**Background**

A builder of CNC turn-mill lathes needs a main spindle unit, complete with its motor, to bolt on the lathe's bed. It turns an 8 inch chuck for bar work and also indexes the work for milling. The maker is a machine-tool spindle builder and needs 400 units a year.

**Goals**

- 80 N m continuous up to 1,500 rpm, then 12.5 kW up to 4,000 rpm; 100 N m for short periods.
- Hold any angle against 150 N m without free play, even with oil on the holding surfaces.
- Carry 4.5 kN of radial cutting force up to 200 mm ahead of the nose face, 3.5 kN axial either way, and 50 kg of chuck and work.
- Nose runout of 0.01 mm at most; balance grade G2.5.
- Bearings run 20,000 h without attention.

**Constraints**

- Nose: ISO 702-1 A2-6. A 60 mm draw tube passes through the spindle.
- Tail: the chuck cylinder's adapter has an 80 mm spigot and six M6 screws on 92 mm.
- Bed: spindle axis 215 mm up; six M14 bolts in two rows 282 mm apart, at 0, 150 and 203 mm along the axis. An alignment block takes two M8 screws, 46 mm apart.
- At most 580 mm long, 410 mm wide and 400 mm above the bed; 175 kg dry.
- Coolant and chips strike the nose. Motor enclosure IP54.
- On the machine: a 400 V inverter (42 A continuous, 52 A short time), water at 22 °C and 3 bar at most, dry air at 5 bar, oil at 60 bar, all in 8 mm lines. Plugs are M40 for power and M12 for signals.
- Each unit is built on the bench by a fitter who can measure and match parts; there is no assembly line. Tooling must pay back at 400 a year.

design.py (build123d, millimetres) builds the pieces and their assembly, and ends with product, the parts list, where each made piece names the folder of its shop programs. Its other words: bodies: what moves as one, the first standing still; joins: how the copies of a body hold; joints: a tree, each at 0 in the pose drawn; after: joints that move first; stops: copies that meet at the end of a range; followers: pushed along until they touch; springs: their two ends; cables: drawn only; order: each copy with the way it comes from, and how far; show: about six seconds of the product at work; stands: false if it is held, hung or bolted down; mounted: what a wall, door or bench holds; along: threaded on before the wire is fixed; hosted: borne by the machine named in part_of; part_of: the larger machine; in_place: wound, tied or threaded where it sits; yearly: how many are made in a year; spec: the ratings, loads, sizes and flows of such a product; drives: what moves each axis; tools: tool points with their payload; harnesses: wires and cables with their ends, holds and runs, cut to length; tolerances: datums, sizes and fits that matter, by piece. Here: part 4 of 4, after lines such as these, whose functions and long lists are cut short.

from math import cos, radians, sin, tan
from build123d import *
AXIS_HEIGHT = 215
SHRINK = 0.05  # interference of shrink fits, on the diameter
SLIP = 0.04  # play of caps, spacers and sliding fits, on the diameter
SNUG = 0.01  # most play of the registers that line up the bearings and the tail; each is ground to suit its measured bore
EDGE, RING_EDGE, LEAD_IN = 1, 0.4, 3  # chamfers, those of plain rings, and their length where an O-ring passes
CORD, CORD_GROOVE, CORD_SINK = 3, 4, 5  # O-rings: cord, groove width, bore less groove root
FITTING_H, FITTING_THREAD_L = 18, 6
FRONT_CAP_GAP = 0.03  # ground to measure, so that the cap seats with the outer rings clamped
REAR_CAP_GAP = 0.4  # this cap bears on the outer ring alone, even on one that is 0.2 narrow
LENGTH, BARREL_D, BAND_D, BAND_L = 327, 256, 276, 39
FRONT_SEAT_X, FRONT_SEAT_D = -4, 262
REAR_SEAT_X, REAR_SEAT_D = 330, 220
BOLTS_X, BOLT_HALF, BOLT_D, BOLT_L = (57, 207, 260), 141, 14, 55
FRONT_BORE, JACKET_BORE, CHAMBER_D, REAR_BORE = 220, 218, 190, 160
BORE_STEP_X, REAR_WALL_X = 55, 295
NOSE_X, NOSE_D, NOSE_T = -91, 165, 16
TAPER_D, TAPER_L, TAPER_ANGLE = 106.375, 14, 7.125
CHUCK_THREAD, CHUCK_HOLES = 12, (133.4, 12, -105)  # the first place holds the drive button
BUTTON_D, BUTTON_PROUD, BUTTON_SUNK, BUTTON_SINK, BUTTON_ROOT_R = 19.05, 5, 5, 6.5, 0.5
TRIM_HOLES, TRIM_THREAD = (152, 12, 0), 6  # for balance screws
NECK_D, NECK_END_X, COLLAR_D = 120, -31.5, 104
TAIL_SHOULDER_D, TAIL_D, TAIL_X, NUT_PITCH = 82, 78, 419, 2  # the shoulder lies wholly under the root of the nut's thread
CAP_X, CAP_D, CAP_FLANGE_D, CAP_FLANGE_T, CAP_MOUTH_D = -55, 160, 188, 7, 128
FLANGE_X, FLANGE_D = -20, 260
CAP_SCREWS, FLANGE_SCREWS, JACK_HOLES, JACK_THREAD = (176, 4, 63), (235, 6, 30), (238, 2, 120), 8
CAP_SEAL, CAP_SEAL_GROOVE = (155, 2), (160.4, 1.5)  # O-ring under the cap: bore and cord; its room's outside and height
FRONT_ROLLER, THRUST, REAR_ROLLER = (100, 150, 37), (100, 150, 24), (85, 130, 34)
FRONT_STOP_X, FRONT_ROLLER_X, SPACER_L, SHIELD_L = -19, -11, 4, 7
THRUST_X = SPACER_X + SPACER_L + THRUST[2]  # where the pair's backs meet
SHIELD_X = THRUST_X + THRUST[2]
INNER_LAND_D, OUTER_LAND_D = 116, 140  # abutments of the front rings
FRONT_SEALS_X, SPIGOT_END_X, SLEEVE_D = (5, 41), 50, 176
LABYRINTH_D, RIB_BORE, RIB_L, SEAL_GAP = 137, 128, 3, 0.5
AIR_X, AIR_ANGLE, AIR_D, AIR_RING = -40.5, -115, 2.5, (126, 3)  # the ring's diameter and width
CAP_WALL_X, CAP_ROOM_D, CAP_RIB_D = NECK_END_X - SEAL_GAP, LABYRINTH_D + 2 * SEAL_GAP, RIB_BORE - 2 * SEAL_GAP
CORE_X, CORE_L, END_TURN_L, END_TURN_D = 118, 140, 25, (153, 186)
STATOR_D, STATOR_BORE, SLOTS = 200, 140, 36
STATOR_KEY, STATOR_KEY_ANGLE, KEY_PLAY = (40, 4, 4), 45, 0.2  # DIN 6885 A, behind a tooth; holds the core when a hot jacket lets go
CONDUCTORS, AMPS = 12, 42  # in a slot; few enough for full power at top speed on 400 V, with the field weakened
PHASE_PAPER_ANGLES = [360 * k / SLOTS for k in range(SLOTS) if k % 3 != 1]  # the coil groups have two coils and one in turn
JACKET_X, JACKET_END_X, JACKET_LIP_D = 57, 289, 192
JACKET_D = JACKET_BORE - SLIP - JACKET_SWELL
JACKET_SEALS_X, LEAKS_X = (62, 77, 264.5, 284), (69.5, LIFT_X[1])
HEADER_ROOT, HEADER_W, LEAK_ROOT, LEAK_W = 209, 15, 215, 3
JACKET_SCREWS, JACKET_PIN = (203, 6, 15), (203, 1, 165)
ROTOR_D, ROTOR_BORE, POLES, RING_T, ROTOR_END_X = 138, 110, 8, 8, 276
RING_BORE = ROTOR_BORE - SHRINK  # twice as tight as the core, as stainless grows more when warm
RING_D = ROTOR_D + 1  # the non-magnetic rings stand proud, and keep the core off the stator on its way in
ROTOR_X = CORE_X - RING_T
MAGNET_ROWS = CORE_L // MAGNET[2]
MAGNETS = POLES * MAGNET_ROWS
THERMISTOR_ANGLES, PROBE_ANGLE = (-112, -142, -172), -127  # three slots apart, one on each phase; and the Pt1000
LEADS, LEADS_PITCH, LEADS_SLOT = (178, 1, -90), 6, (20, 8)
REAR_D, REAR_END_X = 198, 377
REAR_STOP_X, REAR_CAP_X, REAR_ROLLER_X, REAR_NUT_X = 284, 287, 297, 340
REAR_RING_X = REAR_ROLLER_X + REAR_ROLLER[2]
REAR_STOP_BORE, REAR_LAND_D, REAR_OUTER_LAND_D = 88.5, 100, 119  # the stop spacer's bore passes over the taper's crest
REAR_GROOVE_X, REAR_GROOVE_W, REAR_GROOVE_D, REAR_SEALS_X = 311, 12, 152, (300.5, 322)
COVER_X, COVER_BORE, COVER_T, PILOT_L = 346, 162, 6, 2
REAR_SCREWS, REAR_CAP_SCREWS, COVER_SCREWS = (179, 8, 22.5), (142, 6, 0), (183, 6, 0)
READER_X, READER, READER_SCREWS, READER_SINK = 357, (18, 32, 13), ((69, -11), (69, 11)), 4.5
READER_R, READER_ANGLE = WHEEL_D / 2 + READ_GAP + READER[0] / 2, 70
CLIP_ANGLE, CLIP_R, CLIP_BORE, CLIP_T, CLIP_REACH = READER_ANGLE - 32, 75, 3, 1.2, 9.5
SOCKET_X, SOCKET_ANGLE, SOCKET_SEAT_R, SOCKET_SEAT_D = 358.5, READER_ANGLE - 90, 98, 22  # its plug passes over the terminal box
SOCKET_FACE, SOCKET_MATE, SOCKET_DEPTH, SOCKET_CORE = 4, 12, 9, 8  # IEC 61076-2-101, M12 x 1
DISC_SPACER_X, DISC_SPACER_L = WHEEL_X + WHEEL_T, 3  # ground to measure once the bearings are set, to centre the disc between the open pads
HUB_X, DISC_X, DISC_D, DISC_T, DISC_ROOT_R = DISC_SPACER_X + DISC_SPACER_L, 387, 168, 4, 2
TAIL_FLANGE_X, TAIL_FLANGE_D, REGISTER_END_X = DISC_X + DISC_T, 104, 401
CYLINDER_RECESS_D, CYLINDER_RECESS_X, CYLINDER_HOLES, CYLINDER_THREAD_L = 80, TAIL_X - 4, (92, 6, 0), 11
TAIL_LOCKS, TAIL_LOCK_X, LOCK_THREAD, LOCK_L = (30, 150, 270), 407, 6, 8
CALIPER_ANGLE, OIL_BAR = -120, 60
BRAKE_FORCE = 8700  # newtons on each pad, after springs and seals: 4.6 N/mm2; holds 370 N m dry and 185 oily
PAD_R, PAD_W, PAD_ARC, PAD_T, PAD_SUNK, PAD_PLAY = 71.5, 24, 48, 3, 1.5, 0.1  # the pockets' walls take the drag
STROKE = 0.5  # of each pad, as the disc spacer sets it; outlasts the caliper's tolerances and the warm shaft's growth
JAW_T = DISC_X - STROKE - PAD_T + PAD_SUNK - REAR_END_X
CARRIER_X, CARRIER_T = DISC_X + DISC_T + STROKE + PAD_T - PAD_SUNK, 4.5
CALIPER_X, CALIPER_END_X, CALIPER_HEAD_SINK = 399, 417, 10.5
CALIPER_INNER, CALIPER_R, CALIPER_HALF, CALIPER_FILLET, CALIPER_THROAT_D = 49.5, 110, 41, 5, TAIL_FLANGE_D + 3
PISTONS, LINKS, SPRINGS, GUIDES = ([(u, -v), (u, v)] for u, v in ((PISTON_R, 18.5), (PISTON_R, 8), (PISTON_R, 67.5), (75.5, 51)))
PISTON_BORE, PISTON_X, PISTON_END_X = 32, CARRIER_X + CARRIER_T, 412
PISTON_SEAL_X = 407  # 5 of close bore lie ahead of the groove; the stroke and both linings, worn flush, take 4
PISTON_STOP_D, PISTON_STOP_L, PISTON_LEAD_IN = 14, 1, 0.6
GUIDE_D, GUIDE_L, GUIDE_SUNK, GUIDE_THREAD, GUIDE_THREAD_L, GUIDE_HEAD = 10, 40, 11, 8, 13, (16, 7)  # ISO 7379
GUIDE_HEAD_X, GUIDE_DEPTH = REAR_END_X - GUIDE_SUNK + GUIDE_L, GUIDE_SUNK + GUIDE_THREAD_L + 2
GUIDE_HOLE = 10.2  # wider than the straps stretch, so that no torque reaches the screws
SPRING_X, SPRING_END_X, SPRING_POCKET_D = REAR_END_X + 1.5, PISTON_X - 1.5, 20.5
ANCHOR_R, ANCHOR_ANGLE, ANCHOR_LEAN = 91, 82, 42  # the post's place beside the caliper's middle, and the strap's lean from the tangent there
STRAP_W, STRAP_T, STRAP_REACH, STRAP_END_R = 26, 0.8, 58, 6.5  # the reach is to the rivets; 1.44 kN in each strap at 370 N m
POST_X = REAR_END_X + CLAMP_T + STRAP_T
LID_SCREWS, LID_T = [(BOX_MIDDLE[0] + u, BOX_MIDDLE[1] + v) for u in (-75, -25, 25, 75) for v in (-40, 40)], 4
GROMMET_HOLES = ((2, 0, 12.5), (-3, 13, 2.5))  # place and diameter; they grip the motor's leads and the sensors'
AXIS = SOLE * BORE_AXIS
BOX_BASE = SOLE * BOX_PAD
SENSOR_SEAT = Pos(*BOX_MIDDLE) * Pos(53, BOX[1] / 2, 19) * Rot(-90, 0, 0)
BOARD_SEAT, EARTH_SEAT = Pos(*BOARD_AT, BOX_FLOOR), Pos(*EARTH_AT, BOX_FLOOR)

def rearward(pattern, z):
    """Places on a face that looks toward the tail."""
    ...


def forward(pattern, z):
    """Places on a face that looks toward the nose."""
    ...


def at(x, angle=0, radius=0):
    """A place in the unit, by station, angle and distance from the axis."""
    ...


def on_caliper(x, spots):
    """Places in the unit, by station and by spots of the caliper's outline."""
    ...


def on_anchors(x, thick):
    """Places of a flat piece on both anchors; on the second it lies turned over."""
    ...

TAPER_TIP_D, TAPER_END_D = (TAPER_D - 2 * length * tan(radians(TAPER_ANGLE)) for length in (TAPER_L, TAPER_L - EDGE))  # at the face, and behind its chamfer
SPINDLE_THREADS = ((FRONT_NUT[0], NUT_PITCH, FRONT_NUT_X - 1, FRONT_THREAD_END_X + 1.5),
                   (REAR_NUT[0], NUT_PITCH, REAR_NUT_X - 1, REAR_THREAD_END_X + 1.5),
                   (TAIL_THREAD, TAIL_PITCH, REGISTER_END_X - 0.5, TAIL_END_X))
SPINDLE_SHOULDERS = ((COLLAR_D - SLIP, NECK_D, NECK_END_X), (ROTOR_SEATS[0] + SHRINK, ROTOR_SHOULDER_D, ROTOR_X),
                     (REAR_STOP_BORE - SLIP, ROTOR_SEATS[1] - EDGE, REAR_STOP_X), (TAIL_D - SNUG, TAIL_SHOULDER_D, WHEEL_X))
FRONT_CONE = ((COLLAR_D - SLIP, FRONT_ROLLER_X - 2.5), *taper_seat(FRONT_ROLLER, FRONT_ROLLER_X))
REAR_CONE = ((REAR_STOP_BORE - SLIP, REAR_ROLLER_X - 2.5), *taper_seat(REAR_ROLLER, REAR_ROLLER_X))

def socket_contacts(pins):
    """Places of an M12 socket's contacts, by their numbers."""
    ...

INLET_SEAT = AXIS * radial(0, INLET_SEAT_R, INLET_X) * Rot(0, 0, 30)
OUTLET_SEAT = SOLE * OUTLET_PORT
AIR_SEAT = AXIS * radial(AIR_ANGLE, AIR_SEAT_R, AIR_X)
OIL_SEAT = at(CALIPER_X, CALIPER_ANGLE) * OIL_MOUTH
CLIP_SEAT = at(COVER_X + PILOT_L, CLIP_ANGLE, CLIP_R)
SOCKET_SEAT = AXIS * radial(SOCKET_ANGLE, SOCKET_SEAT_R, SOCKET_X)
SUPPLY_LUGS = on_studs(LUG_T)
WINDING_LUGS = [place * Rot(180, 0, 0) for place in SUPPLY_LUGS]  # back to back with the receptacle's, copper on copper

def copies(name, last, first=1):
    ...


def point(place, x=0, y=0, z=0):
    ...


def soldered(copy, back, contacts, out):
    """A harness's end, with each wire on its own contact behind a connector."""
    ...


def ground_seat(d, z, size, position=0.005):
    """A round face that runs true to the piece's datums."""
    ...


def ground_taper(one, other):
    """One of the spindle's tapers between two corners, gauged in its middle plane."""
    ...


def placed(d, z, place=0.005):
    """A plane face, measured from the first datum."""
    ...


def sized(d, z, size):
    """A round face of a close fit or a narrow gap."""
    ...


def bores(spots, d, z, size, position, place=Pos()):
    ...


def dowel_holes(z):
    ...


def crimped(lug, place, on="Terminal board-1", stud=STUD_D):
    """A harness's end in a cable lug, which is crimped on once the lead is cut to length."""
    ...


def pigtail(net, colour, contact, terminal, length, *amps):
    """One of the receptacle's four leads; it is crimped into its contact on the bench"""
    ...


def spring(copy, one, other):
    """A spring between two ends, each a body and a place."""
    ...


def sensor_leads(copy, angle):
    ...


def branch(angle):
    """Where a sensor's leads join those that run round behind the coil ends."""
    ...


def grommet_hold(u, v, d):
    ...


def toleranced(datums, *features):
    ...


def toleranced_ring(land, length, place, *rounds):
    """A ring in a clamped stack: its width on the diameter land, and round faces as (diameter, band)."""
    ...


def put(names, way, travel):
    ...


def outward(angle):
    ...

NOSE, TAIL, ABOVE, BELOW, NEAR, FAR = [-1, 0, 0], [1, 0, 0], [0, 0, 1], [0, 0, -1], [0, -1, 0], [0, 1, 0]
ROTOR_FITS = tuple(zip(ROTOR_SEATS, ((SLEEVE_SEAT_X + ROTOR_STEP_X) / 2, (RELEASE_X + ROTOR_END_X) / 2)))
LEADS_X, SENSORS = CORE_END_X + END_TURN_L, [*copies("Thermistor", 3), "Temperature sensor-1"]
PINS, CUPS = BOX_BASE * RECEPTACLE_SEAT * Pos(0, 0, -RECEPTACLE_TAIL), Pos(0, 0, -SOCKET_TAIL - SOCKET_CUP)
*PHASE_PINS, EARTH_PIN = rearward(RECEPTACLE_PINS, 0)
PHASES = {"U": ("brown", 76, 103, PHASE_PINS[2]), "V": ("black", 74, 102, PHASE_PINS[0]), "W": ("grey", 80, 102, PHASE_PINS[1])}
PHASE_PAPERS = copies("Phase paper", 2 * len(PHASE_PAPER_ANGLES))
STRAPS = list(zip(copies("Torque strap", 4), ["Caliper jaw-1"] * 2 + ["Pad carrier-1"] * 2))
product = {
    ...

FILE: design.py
    # Each press but those of pins and tapers is a shrink fit, joined warm; in the stator, glue is its varnish and its potting resin
    "joins": [
        ["Stator core-1", "Cooling jacket-1", "press"],
        *[[name, other, "glue"] for name in copies("Slot liner", SLOTS) for other in ("Stator core-1", "Stator winding-1")],
        *[[name, "Stator winding-1", "glue"] for name in (*copies("Slot closer", SLOTS), *copies("Layer separator", SLOTS), *PHASE_PAPERS)],
        ["Stator key-1", "Stator core-1", "glue"],
        *[[name, "Stator winding-1", "glue"] for name in SENSORS],
        *[[name, "Stator core-1", "glue"] for name in copies("Slot wedge", SLOTS)],
        *[[name, other, "glue"] for name in ("Front potting-1", "Rear potting-1") for other in ("Stator winding-1", "Cooling jacket-1")],
        ["Jacket pin-1", "Headstock-1", "press"],
        *[[name, other, "press"] for name in copies("Cover dowel", 2) for other in ("Rear housing-1", "Rear cover-1")],
        *[["Spindle-1", f"{end} roller bearing inner ring-1", "press"] for end in ("Front", "Rear")],
        ["Spindle-1", "Rotor sleeve-1", "press"],
        ["Rotor sleeve-1", "Rotor core-1", "press"],
        *[["Rotor sleeve-1", name, "press"] for name in copies("Balance ring", 2)],
        *[[name, "Rotor core-1", "glue"] for name in copies("Magnet", MAGNETS)],
        ["Brake pad-1", "Caliper jaw-1", "glue"],
        ["Brake pad-2", "Pad carrier-1", "glue"],
        *[[name, plate, "stake"] for k, (_, plate) in enumerate(STRAPS, 1) for name in copies("Strap rivet", 2 * k, 2 * k - 1)],
    ],
    "joints": [
        {"name": "spindle", "type": "hinge", "on": "headstock", "moves": "shaft", "at": point(at(THRUST_X)), "axis": NOSE},
        {"name": "caliper float", "type": "slide", "on": "headstock", "moves": "caliper", "at": point(at(REAR_END_X + JAW_T, CALIPER_ANGLE, PAD_R)),
         "axis": TAIL, "range": [0, STROKE]},
        {"name": "brake", "type": "slide", "on": "caliper", "moves": "piston", "at": point(at(CARRIER_X, CALIPER_ANGLE, PAD_R)),
         "axis": NOSE, "range": [0, 2 * STROKE]},
    ],
    "followers": [{"joint": "caliper float", "between": ["Brake pad-2", "Brake disc-1"], "toward": -1}],
    "stops": [
        {"joint": "brake", "at": 0, "between": ["Brake piston-1", "Caliper body-1"]},
        {"joint": "brake", "at": 2 * STROKE, "between": ["Brake pad-2", "Brake disc-1"]},
        {"joint": "caliper float", "at": 0, "between": ["Caliper jaw-1", "Rear cover-1"]},
        {"joint": "caliper float", "at": STROKE, "between": ["Brake pad-1", "Brake disc-1"]},
    ],
    "springs": [
        *[spring(name, ("caliper", foot), ("piston", top))
          for name, foot, top in zip(copies("Return spring", 2), on_caliper(SPRING_X, SPRINGS), on_caliper(SPRING_END_X, SPRINGS))],
        *[spring(name, ("piston", foot), ("headstock", top))
          for name, foot, top in zip(copies("Float spring", 2), on_caliper(PISTON_X, GUIDES), on_caliper(GUIDE_HEAD_X, GUIDES))],
        *[spring(f"Torque strap-{k}", ("headstock", place * Pos(0, -STRAP_W / 2, STRAP_T / 2)), (body, place * Pos(0, -STRAP_REACH, STRAP_T / 2)))
          for first, body, x in ((1, "caliper", POST_X - STRAP_T), (3, "piston", PISTON_X)) for k, place in enumerate(on_anchors(x, STRAP_T), first)],
    ],
    # The same oil pushes the pistons' pad onto the disc and draws the caliper's after it; springs open both.
    # The motor's torques hold to 1,500 rpm, and fall at constant power above
    "drives": [
        {"joint": "spindle", "by": ["Stator core-1", "Rotor core-1"], "rated": 92, "peak": 115, "speed": 27000, "brake": True},
        {"joint": "brake", "by": ["Caliper body-1", "Brake piston-1"], "rated": BRAKE_FORCE, "peak": BRAKE_FORCE, "speed": 4, "brake": False},
    ],
    "tools": [{"on": "Spindle-1", "at": point(at(NOSE_X)), "payload_kg": 60}],
    # The lathe's cabinet, chiller and power pack stand apart, so every line ends at a connector or fitting.
    # Motor: spindle inverter with its fuses and current limit, 3 x 400 V, 42 A (52 A for a short time), by the power receptacle
    # with its four Supply leads, the terminal board and the harness Motor. Coasting at top speed, the motor itself gives up to 600 V.
    # Thermistors, three in series, and Pt1000: the inverter's trip and temperature inputs, 2.5 V, 1 mA, by the 4-pin socket
    # and the harness Thermistor.
    # Encoder: the inverter's feedback input, 5 V, 0.1 A, by the 8-pin socket and the harness Encoder.
    # Cooling: inhibited water from the chiller, 7 l/min, whose flow switch enables the inverter.
    # Purge: dry air, throttled to 30 l/min. Brake: oil from the power pack.
    # The brake valve, the door interlock, the stop button and the chuck with its draw tube and cylinder belong to the lathe.
    "harnesses": [
        {"name": "Motor", "after": "Cable lug-3",
         "ends": {"winding": {"on": "Stator winding-1", "by": "lead", "at": point(AXIS * rearward(LEADS, LEADS_X)[0]), "out": TAIL,
                              "row": ABOVE, "pitch": LEADS_PITCH},
                  **dict(zip(PHASES, map(crimped, copies("Cable lug", 3), WINDING_LUGS)))},
         "holds": {"grommet": grommet_hold(*GROMMET_HOLES[0])},
         "runs": [{"via": ["winding", 67, "grommet"], "cover": "sleeve"}, *[["grommet", lead, phase] for phase, (_, lead, _, _) in PHASES.items()]],
         "wires": [[phase, f"winding.{k}", f"{phase}.1", f"16 mm2 {colour} PTFE", AMPS] for k, (phase, (colour, *_)) in enumerate(PHASES.items(), 1)]},
        *[pigtail(phase, colour, contact, crimped(lug, stud), length, AMPS)
          for (phase, (colour, _, length, contact)), lug, stud in zip(PHASES.items(), copies("Cable lug", 6, 4), SUPPLY_LUGS)],
        pigtail("PE", "green-yellow", EARTH_PIN, crimped("Earth lug-1", BOX_BASE * EARTH_SEAT, "Earth screw-1", 5), 62),
        {"name": "Thermistor", "after": "Earth screw-1",
         "ends": {**{end: sensor_leads(name, angle) for end, name, angle in zip(("u", "v", "w", "probe"), SENSORS, (*THERMISTOR_ANGLES, PROBE_ANGLE))},
                  "socket": soldered("Thermistor socket-1", BOX_BASE * SENSOR_SEAT * CUPS, socket_contacts(4), ABOVE)},
         "holds": {"at v": branch(THERMISTOR_ANGLES[1]), "at probe": branch(PROBE_ANGLE), "at u": branch(THERMISTOR_ANGLES[0]),
                   "grommet": grommet_hold(*GROMMET_HOLES[1])},
         "runs": [{"via": ["w", 66, "at v", 24, "at probe", 24, "at u", 65, "grommet", 52, "socket"], "cover": "twisted"},
                  *[[end, 14, f"at {end}"] for end in ("v", "probe", "u")]],
         "wires": [[net, one, other, f"AWG24 {colour} PTFE", 0.001] for net, one, other, colour in (
             ("PTC1", "u.1", "socket.1", "blue"), ("PTC2", "u.2", "v.1", "yellow"), ("PTC3", "v.2", "w.1", "yellow"), ("PTC4", "w.2", "socket.2", "white"),
             ("PT1", "probe.1", "socket.3", "red"), ("PT2", "probe.2", "socket.4", "black"))]},
        {"name": "Encoder", "after": "Clip screw-1",
         "ends": {"head": {"on": "Encoder head-1", "by": "JST GH 8", "at": point(at(READER_X, READER_ANGLE), READER_R, -READER[1] / 2, READER[2] / 2),
                           "out": outward(READER_ANGLE - 90), "row": outward(READER_ANGLE)},
                  "socket": soldered("Encoder socket-1", SOCKET_SEAT * CUPS, socket_contacts(8), outward(SOCKET_ANGLE + 180))},
         "holds": {"clip": {"by": "Cable clip-1", "at": point(CLIP_SEAT, z=CLIP_BORE / 2 + CLIP_T), "along": outward(CLIP_ANGLE - 90)}},
         "runs": [{"via": ["head", 27, "clip", 92, point(at(SOCKET_X + 6, SOCKET_ANGLE + 28, 77)), point(at(SOCKET_X + 4, SOCKET_ANGLE + 12, 73)),
                           "socket"], "cover": "twisted"}],
         "wires": [[net, f"head.{k}", f"socket.{k}", f"AWG28 {colour} PTFE", 0.1] for k, (net, colour) in enumerate((
             ("0V", "white"), ("+5V", "brown"), ("A+", "green"), ("A-", "yellow"), ("B+", "grey"), ("B-", "pink"), ("R+", "blue"), ("R-", "red")), 1)]},
        {"name": "Brake line", "after": "Tube fitting-4",
         "ends": {"caliper": {"on": "Tube fitting-4", "by": "fitting", "at": point(OIL_SEAT, z=FITTING_H), "out": outward(CALIPER_ANGLE)},
                  "valve": {"by": "open", "at": point(OIL_SEAT, z=FITTING_H + 60), "out": outward(CALIPER_ANGLE + 180)}},
         "runs": [["caliper", 60, "valve"]],
         "cables": [{"kind": "high-pressure polyamide hose 8x4", "d": 8, "from": "caliper", "to": "valve"}]},
    ],
    # An O-ring that is "opened" is endless, and is stretched or folded into its groove
    "order": [
        {"put": ["Headstock-1"]},
        put("Gallery plug-1", NOSE, 20),
        put("Gallery plug-4", TAIL, 20),
        put([f"Gallery plug-{k}" for k in (2, 3, 5, 6)], FAR, 20),
        {"group": "wound core", "steps": [
            {"put": ["Stator core-1"]},
            put(copies("Slot liner", SLOTS), NOSE, 160),
            put(copies("Layer separator", SLOTS), NOSE, 160),  # each goes in between its slot's two coil sides
            {"put": ["Stator winding-1"], "in_place": "wound"},
            put(PHASE_PAPERS[:len(PHASE_PAPER_ANGLES)], NOSE, 25),
            put(PHASE_PAPERS[len(PHASE_PAPER_ANGLES):], TAIL, 25),
            put(copies("Slot closer", SLOTS), NOSE, 180),
            put(copies("Slot wedge", SLOTS), NOSE, 180),
            put("Stator key-1", outward(STATOR_KEY_ANGLE), 10),
            put(SENSORS, TAIL, 20)]},
        {"group": "stator", "steps": [
            {"put": ["Cooling jacket-1"]},
            put("@wound core", NOSE, 240),
            {"put": ["Front potting-1"], "in_place": "poured"},
            {"put": ["Rear potting-1"], "in_place": "poured"},
            {"put": copies("Jacket O-ring", 4), "in_place": "opened"}]},
        put("@stator", NOSE, 310),
        put("Jacket pin-1", TAIL, 60),
        put(copies("Jacket screw", JACKET_SCREWS[1]), TAIL, 60),
        {"group": "front housing", "steps": [
            {"put": ["Front housing-1"]},
            put("Gallery plug-7", TAIL, 50),
            put("Drain sealing ring-1", NOSE, 10),
            put("Drain screw-1", NOSE, 20),
            {"put": copies("Front O-ring", 2), "in_place": "opened"}]},
        {"group": "rotor", "steps": [
            {"put": ["Rotor sleeve-1"]},
            put("Balance ring-2", NOSE, 170),
            put("Rotor core-1", NOSE, 160),
            *[put(copies("Magnet", row * POLES, (row - 1) * POLES + 1), NOSE, 160) for row in range(MAGNET_ROWS, 0, -1)],
            put("Balance ring-1", NOSE, 20),
            put(copies("Trim screw", 3), NOSE, 15),
            put([*copies("Trim screw", 6, 4), "Release port screw-1"], TAIL, 20),
            {"put": ["Sleeve O-ring-1"], "in_place": "opened"}]},
        {"group": "shaft", "steps": [
            {"put": ["Spindle-1"]},
            put("Drive button-1", NOSE, 25),
            put("Button screw-1", NOSE, 35),
            put("Front cap-1", TAIL, 480),
            put("Cap O-ring-1", TAIL, 440),
            put("Front labyrinth-1", TAIL, 460),
            put("Front stop spacer-1", TAIL, 440),
            put(["Front roller bearing inner ring-1", "Front roller bearing outer ring-1"], TAIL, 430),
            put(["Inner spacer-1", "Outer spacer-1"], TAIL, 400),
            *[put([f"Angular contact bearing inner ring-{k}", f"Angular contact bearing outer ring-{k}"], TAIL, 390) for k in (1, 2)],
            put("Inner labyrinth-1", TAIL, 340),
            put("Front lock nut-1", TAIL, 340),
            put("@front housing", TAIL, 440),
            put(copies("Front cap screw", CAP_SCREWS[1]), NOSE, 110),
            put("@rotor", TAIL, 310),
            put(copies("Balance screw", TRIM_HOLES[1]), NOSE, 30),
            put("Rear stop spacer-1", TAIL, 140),
            put("Rear roller bearing inner ring-1", TAIL, 130)]},  # gauged over its rollers on the bench, and the spacer ground to suit
        put("@shaft", NOSE, 440),  # on a mandrel through its bore, with guide studs in the flange's screw holes
        put(copies("Front housing screw", FLANGE_SCREWS[1]), NOSE, 40),
        {"group": "rear housing", "steps": [
            {"put": ["Rear housing-1"]},
            {"put": copies("Rear O-ring", 2), "in_place": "opened"},
            put("Rear roller bearing outer ring-1", NOSE, 50),
            put("Rear bearing cap-1", NOSE, 20),
            put(copies("Rear cap screw", REAR_CAP_SCREWS[1]), NOSE, 25)]},
        put("@rear housing", TAIL, 140),
        put(copies("Rear housing screw", REAR_SCREWS[1]), TAIL, 40),
        put("Rear labyrinth-1", TAIL, 90),
        put("Rear lock nut-1", TAIL, 80),
        put("Key-1", ABOVE, 10),
        put("Key-2", BELOW, 10),
        put("Encoder wheel-1", TAIL, 60),
        put("Encoder bracket-1", outward(READER_ANGLE), 50),
        put("Encoder head-1", outward(READER_ANGLE), 50),
        put(copies("Encoder screw", 2), TAIL, 35),
        put("Cable clip-1", TAIL, 70),
        put("Clip screw-1", TAIL, 80),
        {"group": "rear cover", "steps": [{"put": ["Rear cover-1"]}, put("Encoder socket-1", outward(SOCKET_ANGLE), 25)]},
        put("@rear cover", TAIL, 70),
        put(copies("Cover dowel", 2), TAIL, 50),
        put(copies("Rear cover screw", COVER_SCREWS[1]), TAIL, 50),
        put("Disc spacer-1", TAIL, 50),  # ground so that the disc will stand 10 behind the cover's face
        put("Brake disc-1", TAIL, 50),
        put("Tail flange-1", TAIL, 30),
        *[put(f"Tail lock screw-{k}", outward(angle), 18) for k, angle in enumerate(TAIL_LOCKS, 1)],
        *[{"group": f"piston {k}", "steps": [{"put": [f"Brake piston-{k}"]}, {"put": [f"Brake O-ring-{k}"], "in_place": "opened"}]} for k in (1, 2)],
        {"group": "cylinders", "steps": [
            {"put": ["Caliper body-1"]},
            *[put(f"@piston {k}", NOSE, 20) for k in (1, 2)],
            put("Bleed screw-1", outward(CALIPER_ANGLE + 90), 15)]},
        {"group": "carrier", "steps": [
            {"put": ["Pad carrier-1"]},
            put(copies("Torque strap", 4, 3), TAIL, 10),
            put(copies("Strap rivet", 8, 5), TAIL, 10),
            put("Brake pad-2", NOSE, 10)]},
        {"group": "caliper", "steps": [
            {"put": ["Caliper jaw-1"]},
            put(copies("Torque strap", 2), NOSE, 10),
            put(copies("Strap rivet", 4), NOSE, 15),
            put("Brake pad-1", TAIL, 20),
            put(copies("Return spring", 2), TAIL, 25),
            put("@carrier", TAIL, 15),
            put("@cylinders", TAIL, 15),
            put(copies("Caliper screw", 3), TAIL, 35)]},
        put("@caliper", outward(CALIPER_ANGLE), 110),
        put(copies("Float spring", 2), TAIL, 25),
        put(copies("Guide screw", 2), TAIL, 70),
        *[put(f"{name}-{k}", outward(CALIPER_ANGLE + side * ANCHOR_ANGLE), 35) for name in ("Strap clamp", "Anchor post") for k, side in ((1, 1), (2, -1))],
        put(copies("Strap clamp", 4, 3), TAIL, 25),
        put(copies("Anchor screw", 4), TAIL, 50),  # tightened with the caliper centred on its guide screws
        {"group": "terminal box", "steps": [
            {"put": ["Terminal box-1"]},
            put("Power receptacle-1", TAIL, 20),
            put(copies("Receptacle screw", 4), TAIL, 55),
            put("Thermistor socket-1", BELOW, 25),
            put("Terminal board-1", FAR, 55),
            put(copies("Board screw", 2), FAR, 60),
            put(["Box gasket-1", "Lead grommet-1"], NEAR, 10)]},
        put("@terminal box", FAR, 30),
        put(copies("Box screw", 4), FAR, 70),
        put("Earth lug-1", FAR, 60),
        put("Earth spring washer-1", FAR, 60),
        put("Earth screw-1", FAR, 70),
        # The winding's lugs are crimped before the box goes on, and pass its window; the receptacle's pass its hole
        put(copies("Cable lug", 3), FAR, 40),
        put(copies("Cable lug", 6, 4), FAR, 40),
        put(copies("Terminal spring washer", 3), FAR, 40),
        put(copies("Terminal nut", 3), FAR, 40),
        put("Lid gasket-1", FAR, 10),
        put("Box lid-1", FAR, 10),
        put(copies("Lid screw", len(LID_SCREWS)), FAR, 20),
        put(copies("Tube fitting", 2), ABOVE, 20),
        put("Tube fitting-3", outward(AIR_ANGLE), 20),
        put("Tube fitting-4", outward(CALIPER_ANGLE), 20),
        *[{"put": copies(name, first + 2, first), "path": [[0, 0, lift], [0, side * 90, 0]]}
          for name, lift in (("Foot washer", 5), ("Foot spring washer", 5), ("Foot bolt", BOLT_L + 3)) for first, side in ((1, -1), (4, 1))],
        put("Alignment screw-1", NEAR, 20),
        put("Alignment screw-2", FAR, 20),
    ],
    "show": [
        {"move": {"spindle": 1080}, "seconds": 3.5, "steady": True},
        {"move": {"spindle": 1170}, "seconds": 1},
        {"move": {"brake": 2 * STROKE}, "seconds": 0.5},
        {"move": {"brake": 0}, "seconds": 0.5},
        {"move": {"spindle": 1080}, "seconds": 1},
    ],
    "tolerances": {
        # The two housings' bores are jig ground in one set-up, and are measured from the front one
        "Headstock": toleranced(
            [[FRONT_SEAT_X, 0, AXIS_HEIGHT + FLANGE_SCREWS[0] / 2], [FRONT_SEALS_X[0], -FRONT_BORE / 2, AXIS_HEIGHT], [LENGTH / 2, BOLT_HALF, 0]],
            *[{"at": [x, 0, AXIS_HEIGHT], "d": d, "size": "H5", "position": 0.015, "ra": 0.8}
              for d, lands in ((FRONT_BORE, FRONT_SEALS_X), (REAR_BORE, REAR_SEALS_X)) for x in lands],
            {"at": [CORE_X, 0, AXIS_HEIGHT], "d": JACKET_BORE, "size": "H7", "position": 0.04, "ra": 0.8},
            {"at": [REAR_SEAT_X, 0, AXIS_HEIGHT + REAR_SCREWS[0] / 2], "place": 0.02}),
        # Nose, journals, shoulders and threads are ground in one holding
        "Spindle": toleranced(
            [[TAPER_D / 2 + 3, 0, 0], [0, THRUST[0] / 2, THRUST_X - NOSE_X]],
            ground_taper((TAPER_D, NOSE_X), (TAPER_END_D, NOSE_X - TAPER_L + EDGE)),
            ground_seat(THRUST[0], THRUST_X - NOSE_X, "js5", 0.003),
            *[ground_taper(*cone[1:3]) for cone in (FRONT_CONE, REAR_CONE)],
            ground_seat(COLLAR_D - SLIP, FRONT_STOP_X - NOSE_X, "h6"), ground_seat(REAR_STOP_BORE - SLIP, REAR_CAP_X + 3 - NOSE_X, "h6"),
            *[{"at": [0, d / 2, (x + end) / 2 - NOSE_X], "position": 0.005} for d, _, x, end in SPINDLE_THREADS],
            sized(NECK_D, AIR_X - NOSE_X, "h9"), *bores([(0, 0)], BUTTON_D, -BUTTON_SUNK / 2, "H8", 0.1, forward(CHUCK_HOLES, 0)[0]),
            *[ground_seat(d + SHRINK, x - NOSE_X, "js5", 0.01) for d, x in ROTOR_FITS],
            ground_seat(TAIL_D - SNUG, TAIL_FLANGE_X - NOSE_X, [0, SNUG]),
            *[placed(top - 1, x - NOSE_X, 0.02) for _, top, x in SPINDLE_SHOULDERS]),
        # Within its band, each spigot follows its measured bore
        "Front housing": toleranced(
            [[FLANGE_D / 2 - 3, 0, FRONT_SEAT_X - FLANGE_X], [0, (FRONT_BORE - SNUG) / 2, -FLANGE_X]],
            ground_seat(FRONT_BORE - SNUG, -FLANGE_X, [0, 2 * SNUG]), ground_seat(THRUST[1], THRUST_X - FLANGE_X, "JS5"),
            placed(CAP_SEAL_GROOVE[0], CAP_FLANGE_T, 0.05), placed(OUTER_LAND_D + 4, SHIELD_X - FLANGE_X, 0.05),
            sized(OUTER_LAND_D, SHIELD_X + 3 - FLANGE_X, "H9")),
        "Front cap": toleranced(
            [[0, CAP_FLANGE_D / 2 - 3, FLANGE_X + CAP_FLANGE_T - FRONT_CAP_GAP - CAP_X]],
            sized(FRONT_ROLLER[1] - SLIP, FRONT_ROLLER_X - EDGE - CAP_X, "h7"), sized(CAP_ROOM_D, FLANGE_X - CAP_X, "H9"),
            sized(NECK_D + 2 * SEAL_GAP, CAP_WALL_X - RIB_L - CAP_X, "H9"), sized(CAP_RIB_D, CAP_WALL_X - RIB_L / 2 - CAP_X, "h9"),
            placed(CAP_RIB_D - 3, CAP_WALL_X - CAP_X, 0.05)),
        "Front labyrinth": toleranced(
            [[0, INNER_LAND_D / 2, 0]], sized(COLLAR_D, 2, "H7"), sized(LABYRINTH_D, 2, "h9"), sized(RIB_BORE, -RIB_L / 2, "H9"),
            placed(INNER_LAND_D, FRONT_STOP_X - NECK_END_X, 0.02)),
        # The widths of both stop spacers and of the disc spacer hold to the sizes that are gauged at assembly
        "Front stop spacer": toleranced_ring(INNER_LAND_D - 4, FRONT_ROLLER_X - FRONT_STOP_X, 0.01, (COLLAR_D, "H7")),
        "Rear stop spacer": toleranced_ring(REAR_LAND_D - 4, REAR_ROLLER_X - REAR_STOP_X, 0.01, (REAR_STOP_BORE, "H7"),
                                            (REAR_OUTER_LAND_D - 2 * SEAL_GAP, "h10")),
        "Disc spacer": toleranced_ring(REAR_LAND_D - 4, DISC_SPACER_L, 0.01, (TAIL_D + SLIP, "H8"), (REAR_LAND_D, "h9")),
        "Inner spacer": toleranced_ring(INNER_LAND_D - 4, SPACER_L, 0.02, (THRUST[0] + SLIP, "H7")),
        "Outer spacer": toleranced_ring(OUTER_LAND_D + 4, SPACER_L, 0.02, (THRUST[1] - SLIP, "h7")),
        "Inner labyrinth": toleranced_ring(INNER_LAND_D - 4, SHIELD_L, 0.02, (THRUST[0] + SLIP, "H8"), (OUTER_LAND_D - 2 * SEAL_GAP, "h9")),
        "Rear labyrinth": toleranced_ring(REAR_LAND_D - 4, REAR_NUT_X - REAR_RING_X, 0.02, (REAR_ROLLER[0] + SLIP, "H8"), (REAR_LAND_D, "h9")),
        "Rear bearing cap": toleranced(
            [[0, REAR_OUTER_LAND_D / 2 + 2, REAR_ROLLER_X - REAR_CAP_X]], sized(REAR_ROLLER[1] - SLIP, REAR_ROLLER_X - EDGE - REAR_CAP_X, "h7"),
            sized(REAR_OUTER_LAND_D, 2, "H9"), placed(REAR_BORE - 6, REAR_WALL_X - REAR_CAP_GAP - REAR_CAP_X, 0.05)),
        "Rear housing": toleranced(
            [[REAR_D / 2 - 2, 0, REAR_SEAT_X - REAR_WALL_X], [0, (REAR_BORE - SNUG) / 2, REAR_SEALS_X[1] + CORD_GROOVE - REAR_WALL_X]],
            ground_seat(REAR_BORE - SNUG, REAR_SEALS_X[1] + CORD_GROOVE - REAR_WALL_X, [0, 2 * SNUG]),
            ground_seat(REAR_ROLLER[1], REAR_GROOVE_X - REAR_WALL_X, "JS5"), sized(COVER_BORE - SLIP, COVER_X + EDGE - REAR_WALL_X, "h7"),
            sized(REAR_LAND_D + 2 * SEAL_GAP, REAR_NUT_X - 4 - REAR_WALL_X, "H9"), *dowel_holes(COVER_X - 4 - REAR_WALL_X),
            *[placed(d, x - REAR_WALL_X, 0.05) for d, x in ((REAR_GROOVE_D, REAR_WALL_X), (REAR_OUTER_LAND_D + 4, REAR_RING_X), (REAR_D - 4, COVER_X))]),
        "Rotor sleeve": toleranced(
            [[0, ROTOR_BORE / 2 - 3, 0], [0, ROTOR_FITS[0][0] / 2, ROTOR_FITS[0][1] - ROTOR_X]],
            *[ground_seat(d, x - ROTOR_X, "JS5", 0.01) for d, x in ROTOR_FITS], ground_seat(ROTOR_BORE + SHRINK, CORE_L / 2, "js5", 0.01)),
        "Rotor core": toleranced([[0, ROTOR_BORE / 2 + 1, 0]], {"at": [0, ROTOR_BORE / 2, CORE_L / 2], "size": "JS6"}),
        "Balance ring": toleranced([[0, RING_D / 2 - 2, 0]], sized(RING_BORE, RING_T / 2, "JS7")),
        "Drive button": toleranced([[0, BUTTON_D / 2 - 2, -BUTTON_PROUD - BUTTON_SUNK]], sized(BUTTON_D - SLIP, -BUTTON_PROUD, "h7")),
        "Stator core": toleranced([[0, STATOR_D / 2 - 3, 0]], {"at": [0, STATOR_D / 2 + SHRINK, CORE_L / 2], "size": "js6"}),
        "Cooling jacket": toleranced([[JACKET_SCREWS[0] / 2, 0, JACKET_END_X - JACKET_X]],
                                     {"at": [0, 0, CORE_X - JACKET_X], "d": STATOR_D, "size": "JS7"},
                                     {"at": [JACKET_D / 2, 0, LEAKS_X[0] - LEAK_W - JACKET_X], "size": "h7"}),
        "Tail flange": toleranced(
            [[0, TAIL_FLANGE_D / 2 - 3, 0], [0, TAIL_D / 2, 4]], ground_seat(TAIL_D, 4, "H5"),
            ground_seat(CYLINDER_RECESS_D, TAIL_X - TAIL_FLANGE_X - 2, "H6"), placed(TAIL_FLANGE_D - 3, TAIL_X - TAIL_FLANGE_X)),
        "Brake disc": toleranced([[0, REAR_LAND_D / 2 - 3, 0], [0, TAIL_D / 2, 4]], ground_seat(TAIL_D, 4, "H6"), sized(REAR_LAND_D, 4, "h9"),
                                 placed(2 * PAD_R, DISC_X - HUB_X, 0.02), placed(2 * PAD_R, TAIL_FLANGE_X - HUB_X)),
        "Rear cover": toleranced(
            [[REAR_D / 2 - 2, 0, 0], [0, COVER_BORE / 2, EDGE]], sized(COVER_BORE, EDGE, "H7"), placed(2 * PAD_R, REAR_END_X - COVER_X, 0.03),
            sized(REAR_LAND_D + 2 * SEAL_GAP, REAR_END_X - EDGE - COVER_X, "H9"), *dowel_holes(4),
            *bores(GUIDES, GUIDE_D, REAR_END_X - GUIDE_SUNK / 2 - COVER_X, "H7", 0.02, Rot(0, 0, CALIPER_ANGLE))),
        # The faces that set the open pads' gaps
        "Caliper jaw": toleranced([[PAD_R, 0, 0]], *bores(GUIDES, GUIDE_HOLE, JAW_T / 2, "H11", 0.1),
                                  {"at": [PAD_R, 0, JAW_T - PAD_SUNK], "place": 0.03}, {"at": [CALIPER_R - 3, 0, CALIPER_X - REAR_END_X], "place": 0.03}),
        "Pad carrier": toleranced([[PAD_R, 0, CARRIER_T]], *bores(GUIDES, GUIDE_HOLE, CARRIER_T / 2, "H11", 0.1), {"at": [PAD_R, 0, PAD_SUNK], "place": 0.03}),
        "Caliper body": toleranced([[CALIPER_R - 3, 0, 0]], *bores(PISTONS, PISTON_BORE, PISTON_SEAL_X - CALIPER_X, "H7", 0.1),
                                   {"at": [*PISTONS[0], PISTON_END_X - CALIPER_X], "place": 0.03}),
        "Brake piston": toleranced([[0, PISTON_STOP_D / 2, 0]], sized(PISTON_BORE - SLIP, 4, "h7"),
                                   sized(PISTON_BORE - CORD_SINK, PISTON_SEAL_X - PISTON_X, "h9"), placed(PISTON_STOP_D / 2, PISTON_END_X - PISTON_X, 0.03)),
        "together": [["Rear housing", "Rear cover"]],
    },
    "spec": {
        "grams": 155000,
        "size": [524, 365, 384],  # with brake, terminal box, fittings and the foot bolts' tips
        "volts": 400,
        "watts": 14500,  # at the shaft
        "rpm": 4500,
        "ip": 54,
        "mates": [["Spindle-1", "A2-6 nose", point(at(NOSE_X)), NOSE],
                  ["Front housing-1", "G1/8 port", point(INLET_SEAT), ABOVE],
                  ["Headstock-1", "G1/8 port", point(OUTLET_SEAT), ABOVE],
                  ["Front cap-1", "G1/8 port", point(AIR_SEAT), outward(AIR_ANGLE)],
                  ["Caliper body-1", "G1/8 port", point(OIL_SEAT), outward(CALIPER_ANGLE)],
                  ["Thermistor socket-1", "M12 female", point(BOX_BASE * SENSOR_SEAT, z=SOCKET_FACE - SOCKET_DEPTH), BELOW],
                  ["Encoder socket-1", "M12 female", point(SOCKET_SEAT, z=SOCKET_FACE - SOCKET_DEPTH), outward(SOCKET_ANGLE)]],
        "work": [{"drive": "spindle", "by": "motor", "out": "spindle", "travel": 360, "newtons": 92000, "rated": 92000},
                 {"drive": "brake", "by": "fluid", "out": "brake", "travel": 2 * STROKE, "newtons": BRAKE_FORCE, "rated": 9650}],
        "loads": [{"on": "Spindle-1", "newtons": 5000, "way": BELOW, "at": point(at(NOSE_X))},
                  {"on": "Spindle-1", "newtons": 4000, "way": TAIL, "at": point(at(NOSE_X))},
                  {"joint": "spindle", "newton_metres": 115},
                  {"in": "Caliper body-1", "bar": OIL_BAR}],
        "flows": [{"of": "water", "bar": 3, "in": point(INLET_SEAT, z=12), "out": point(OUTLET_SEAT, z=12), "bore": 6},
                  {"of": "air", "bar": 1, "in": point(AIR_SEAT, z=12), "out": point(at(CAP_X + 1, 0, (NECK_D + CAP_MOUTH_D) / 4))},
                  {"of": "oil", "bar": OIL_BAR, "in": point(OIL_SEAT, z=12), "out": point(on_caliper(PISTON_END_X - PISTON_STOP_L / 2, PISTONS)[1], y=11)}],
    },
}
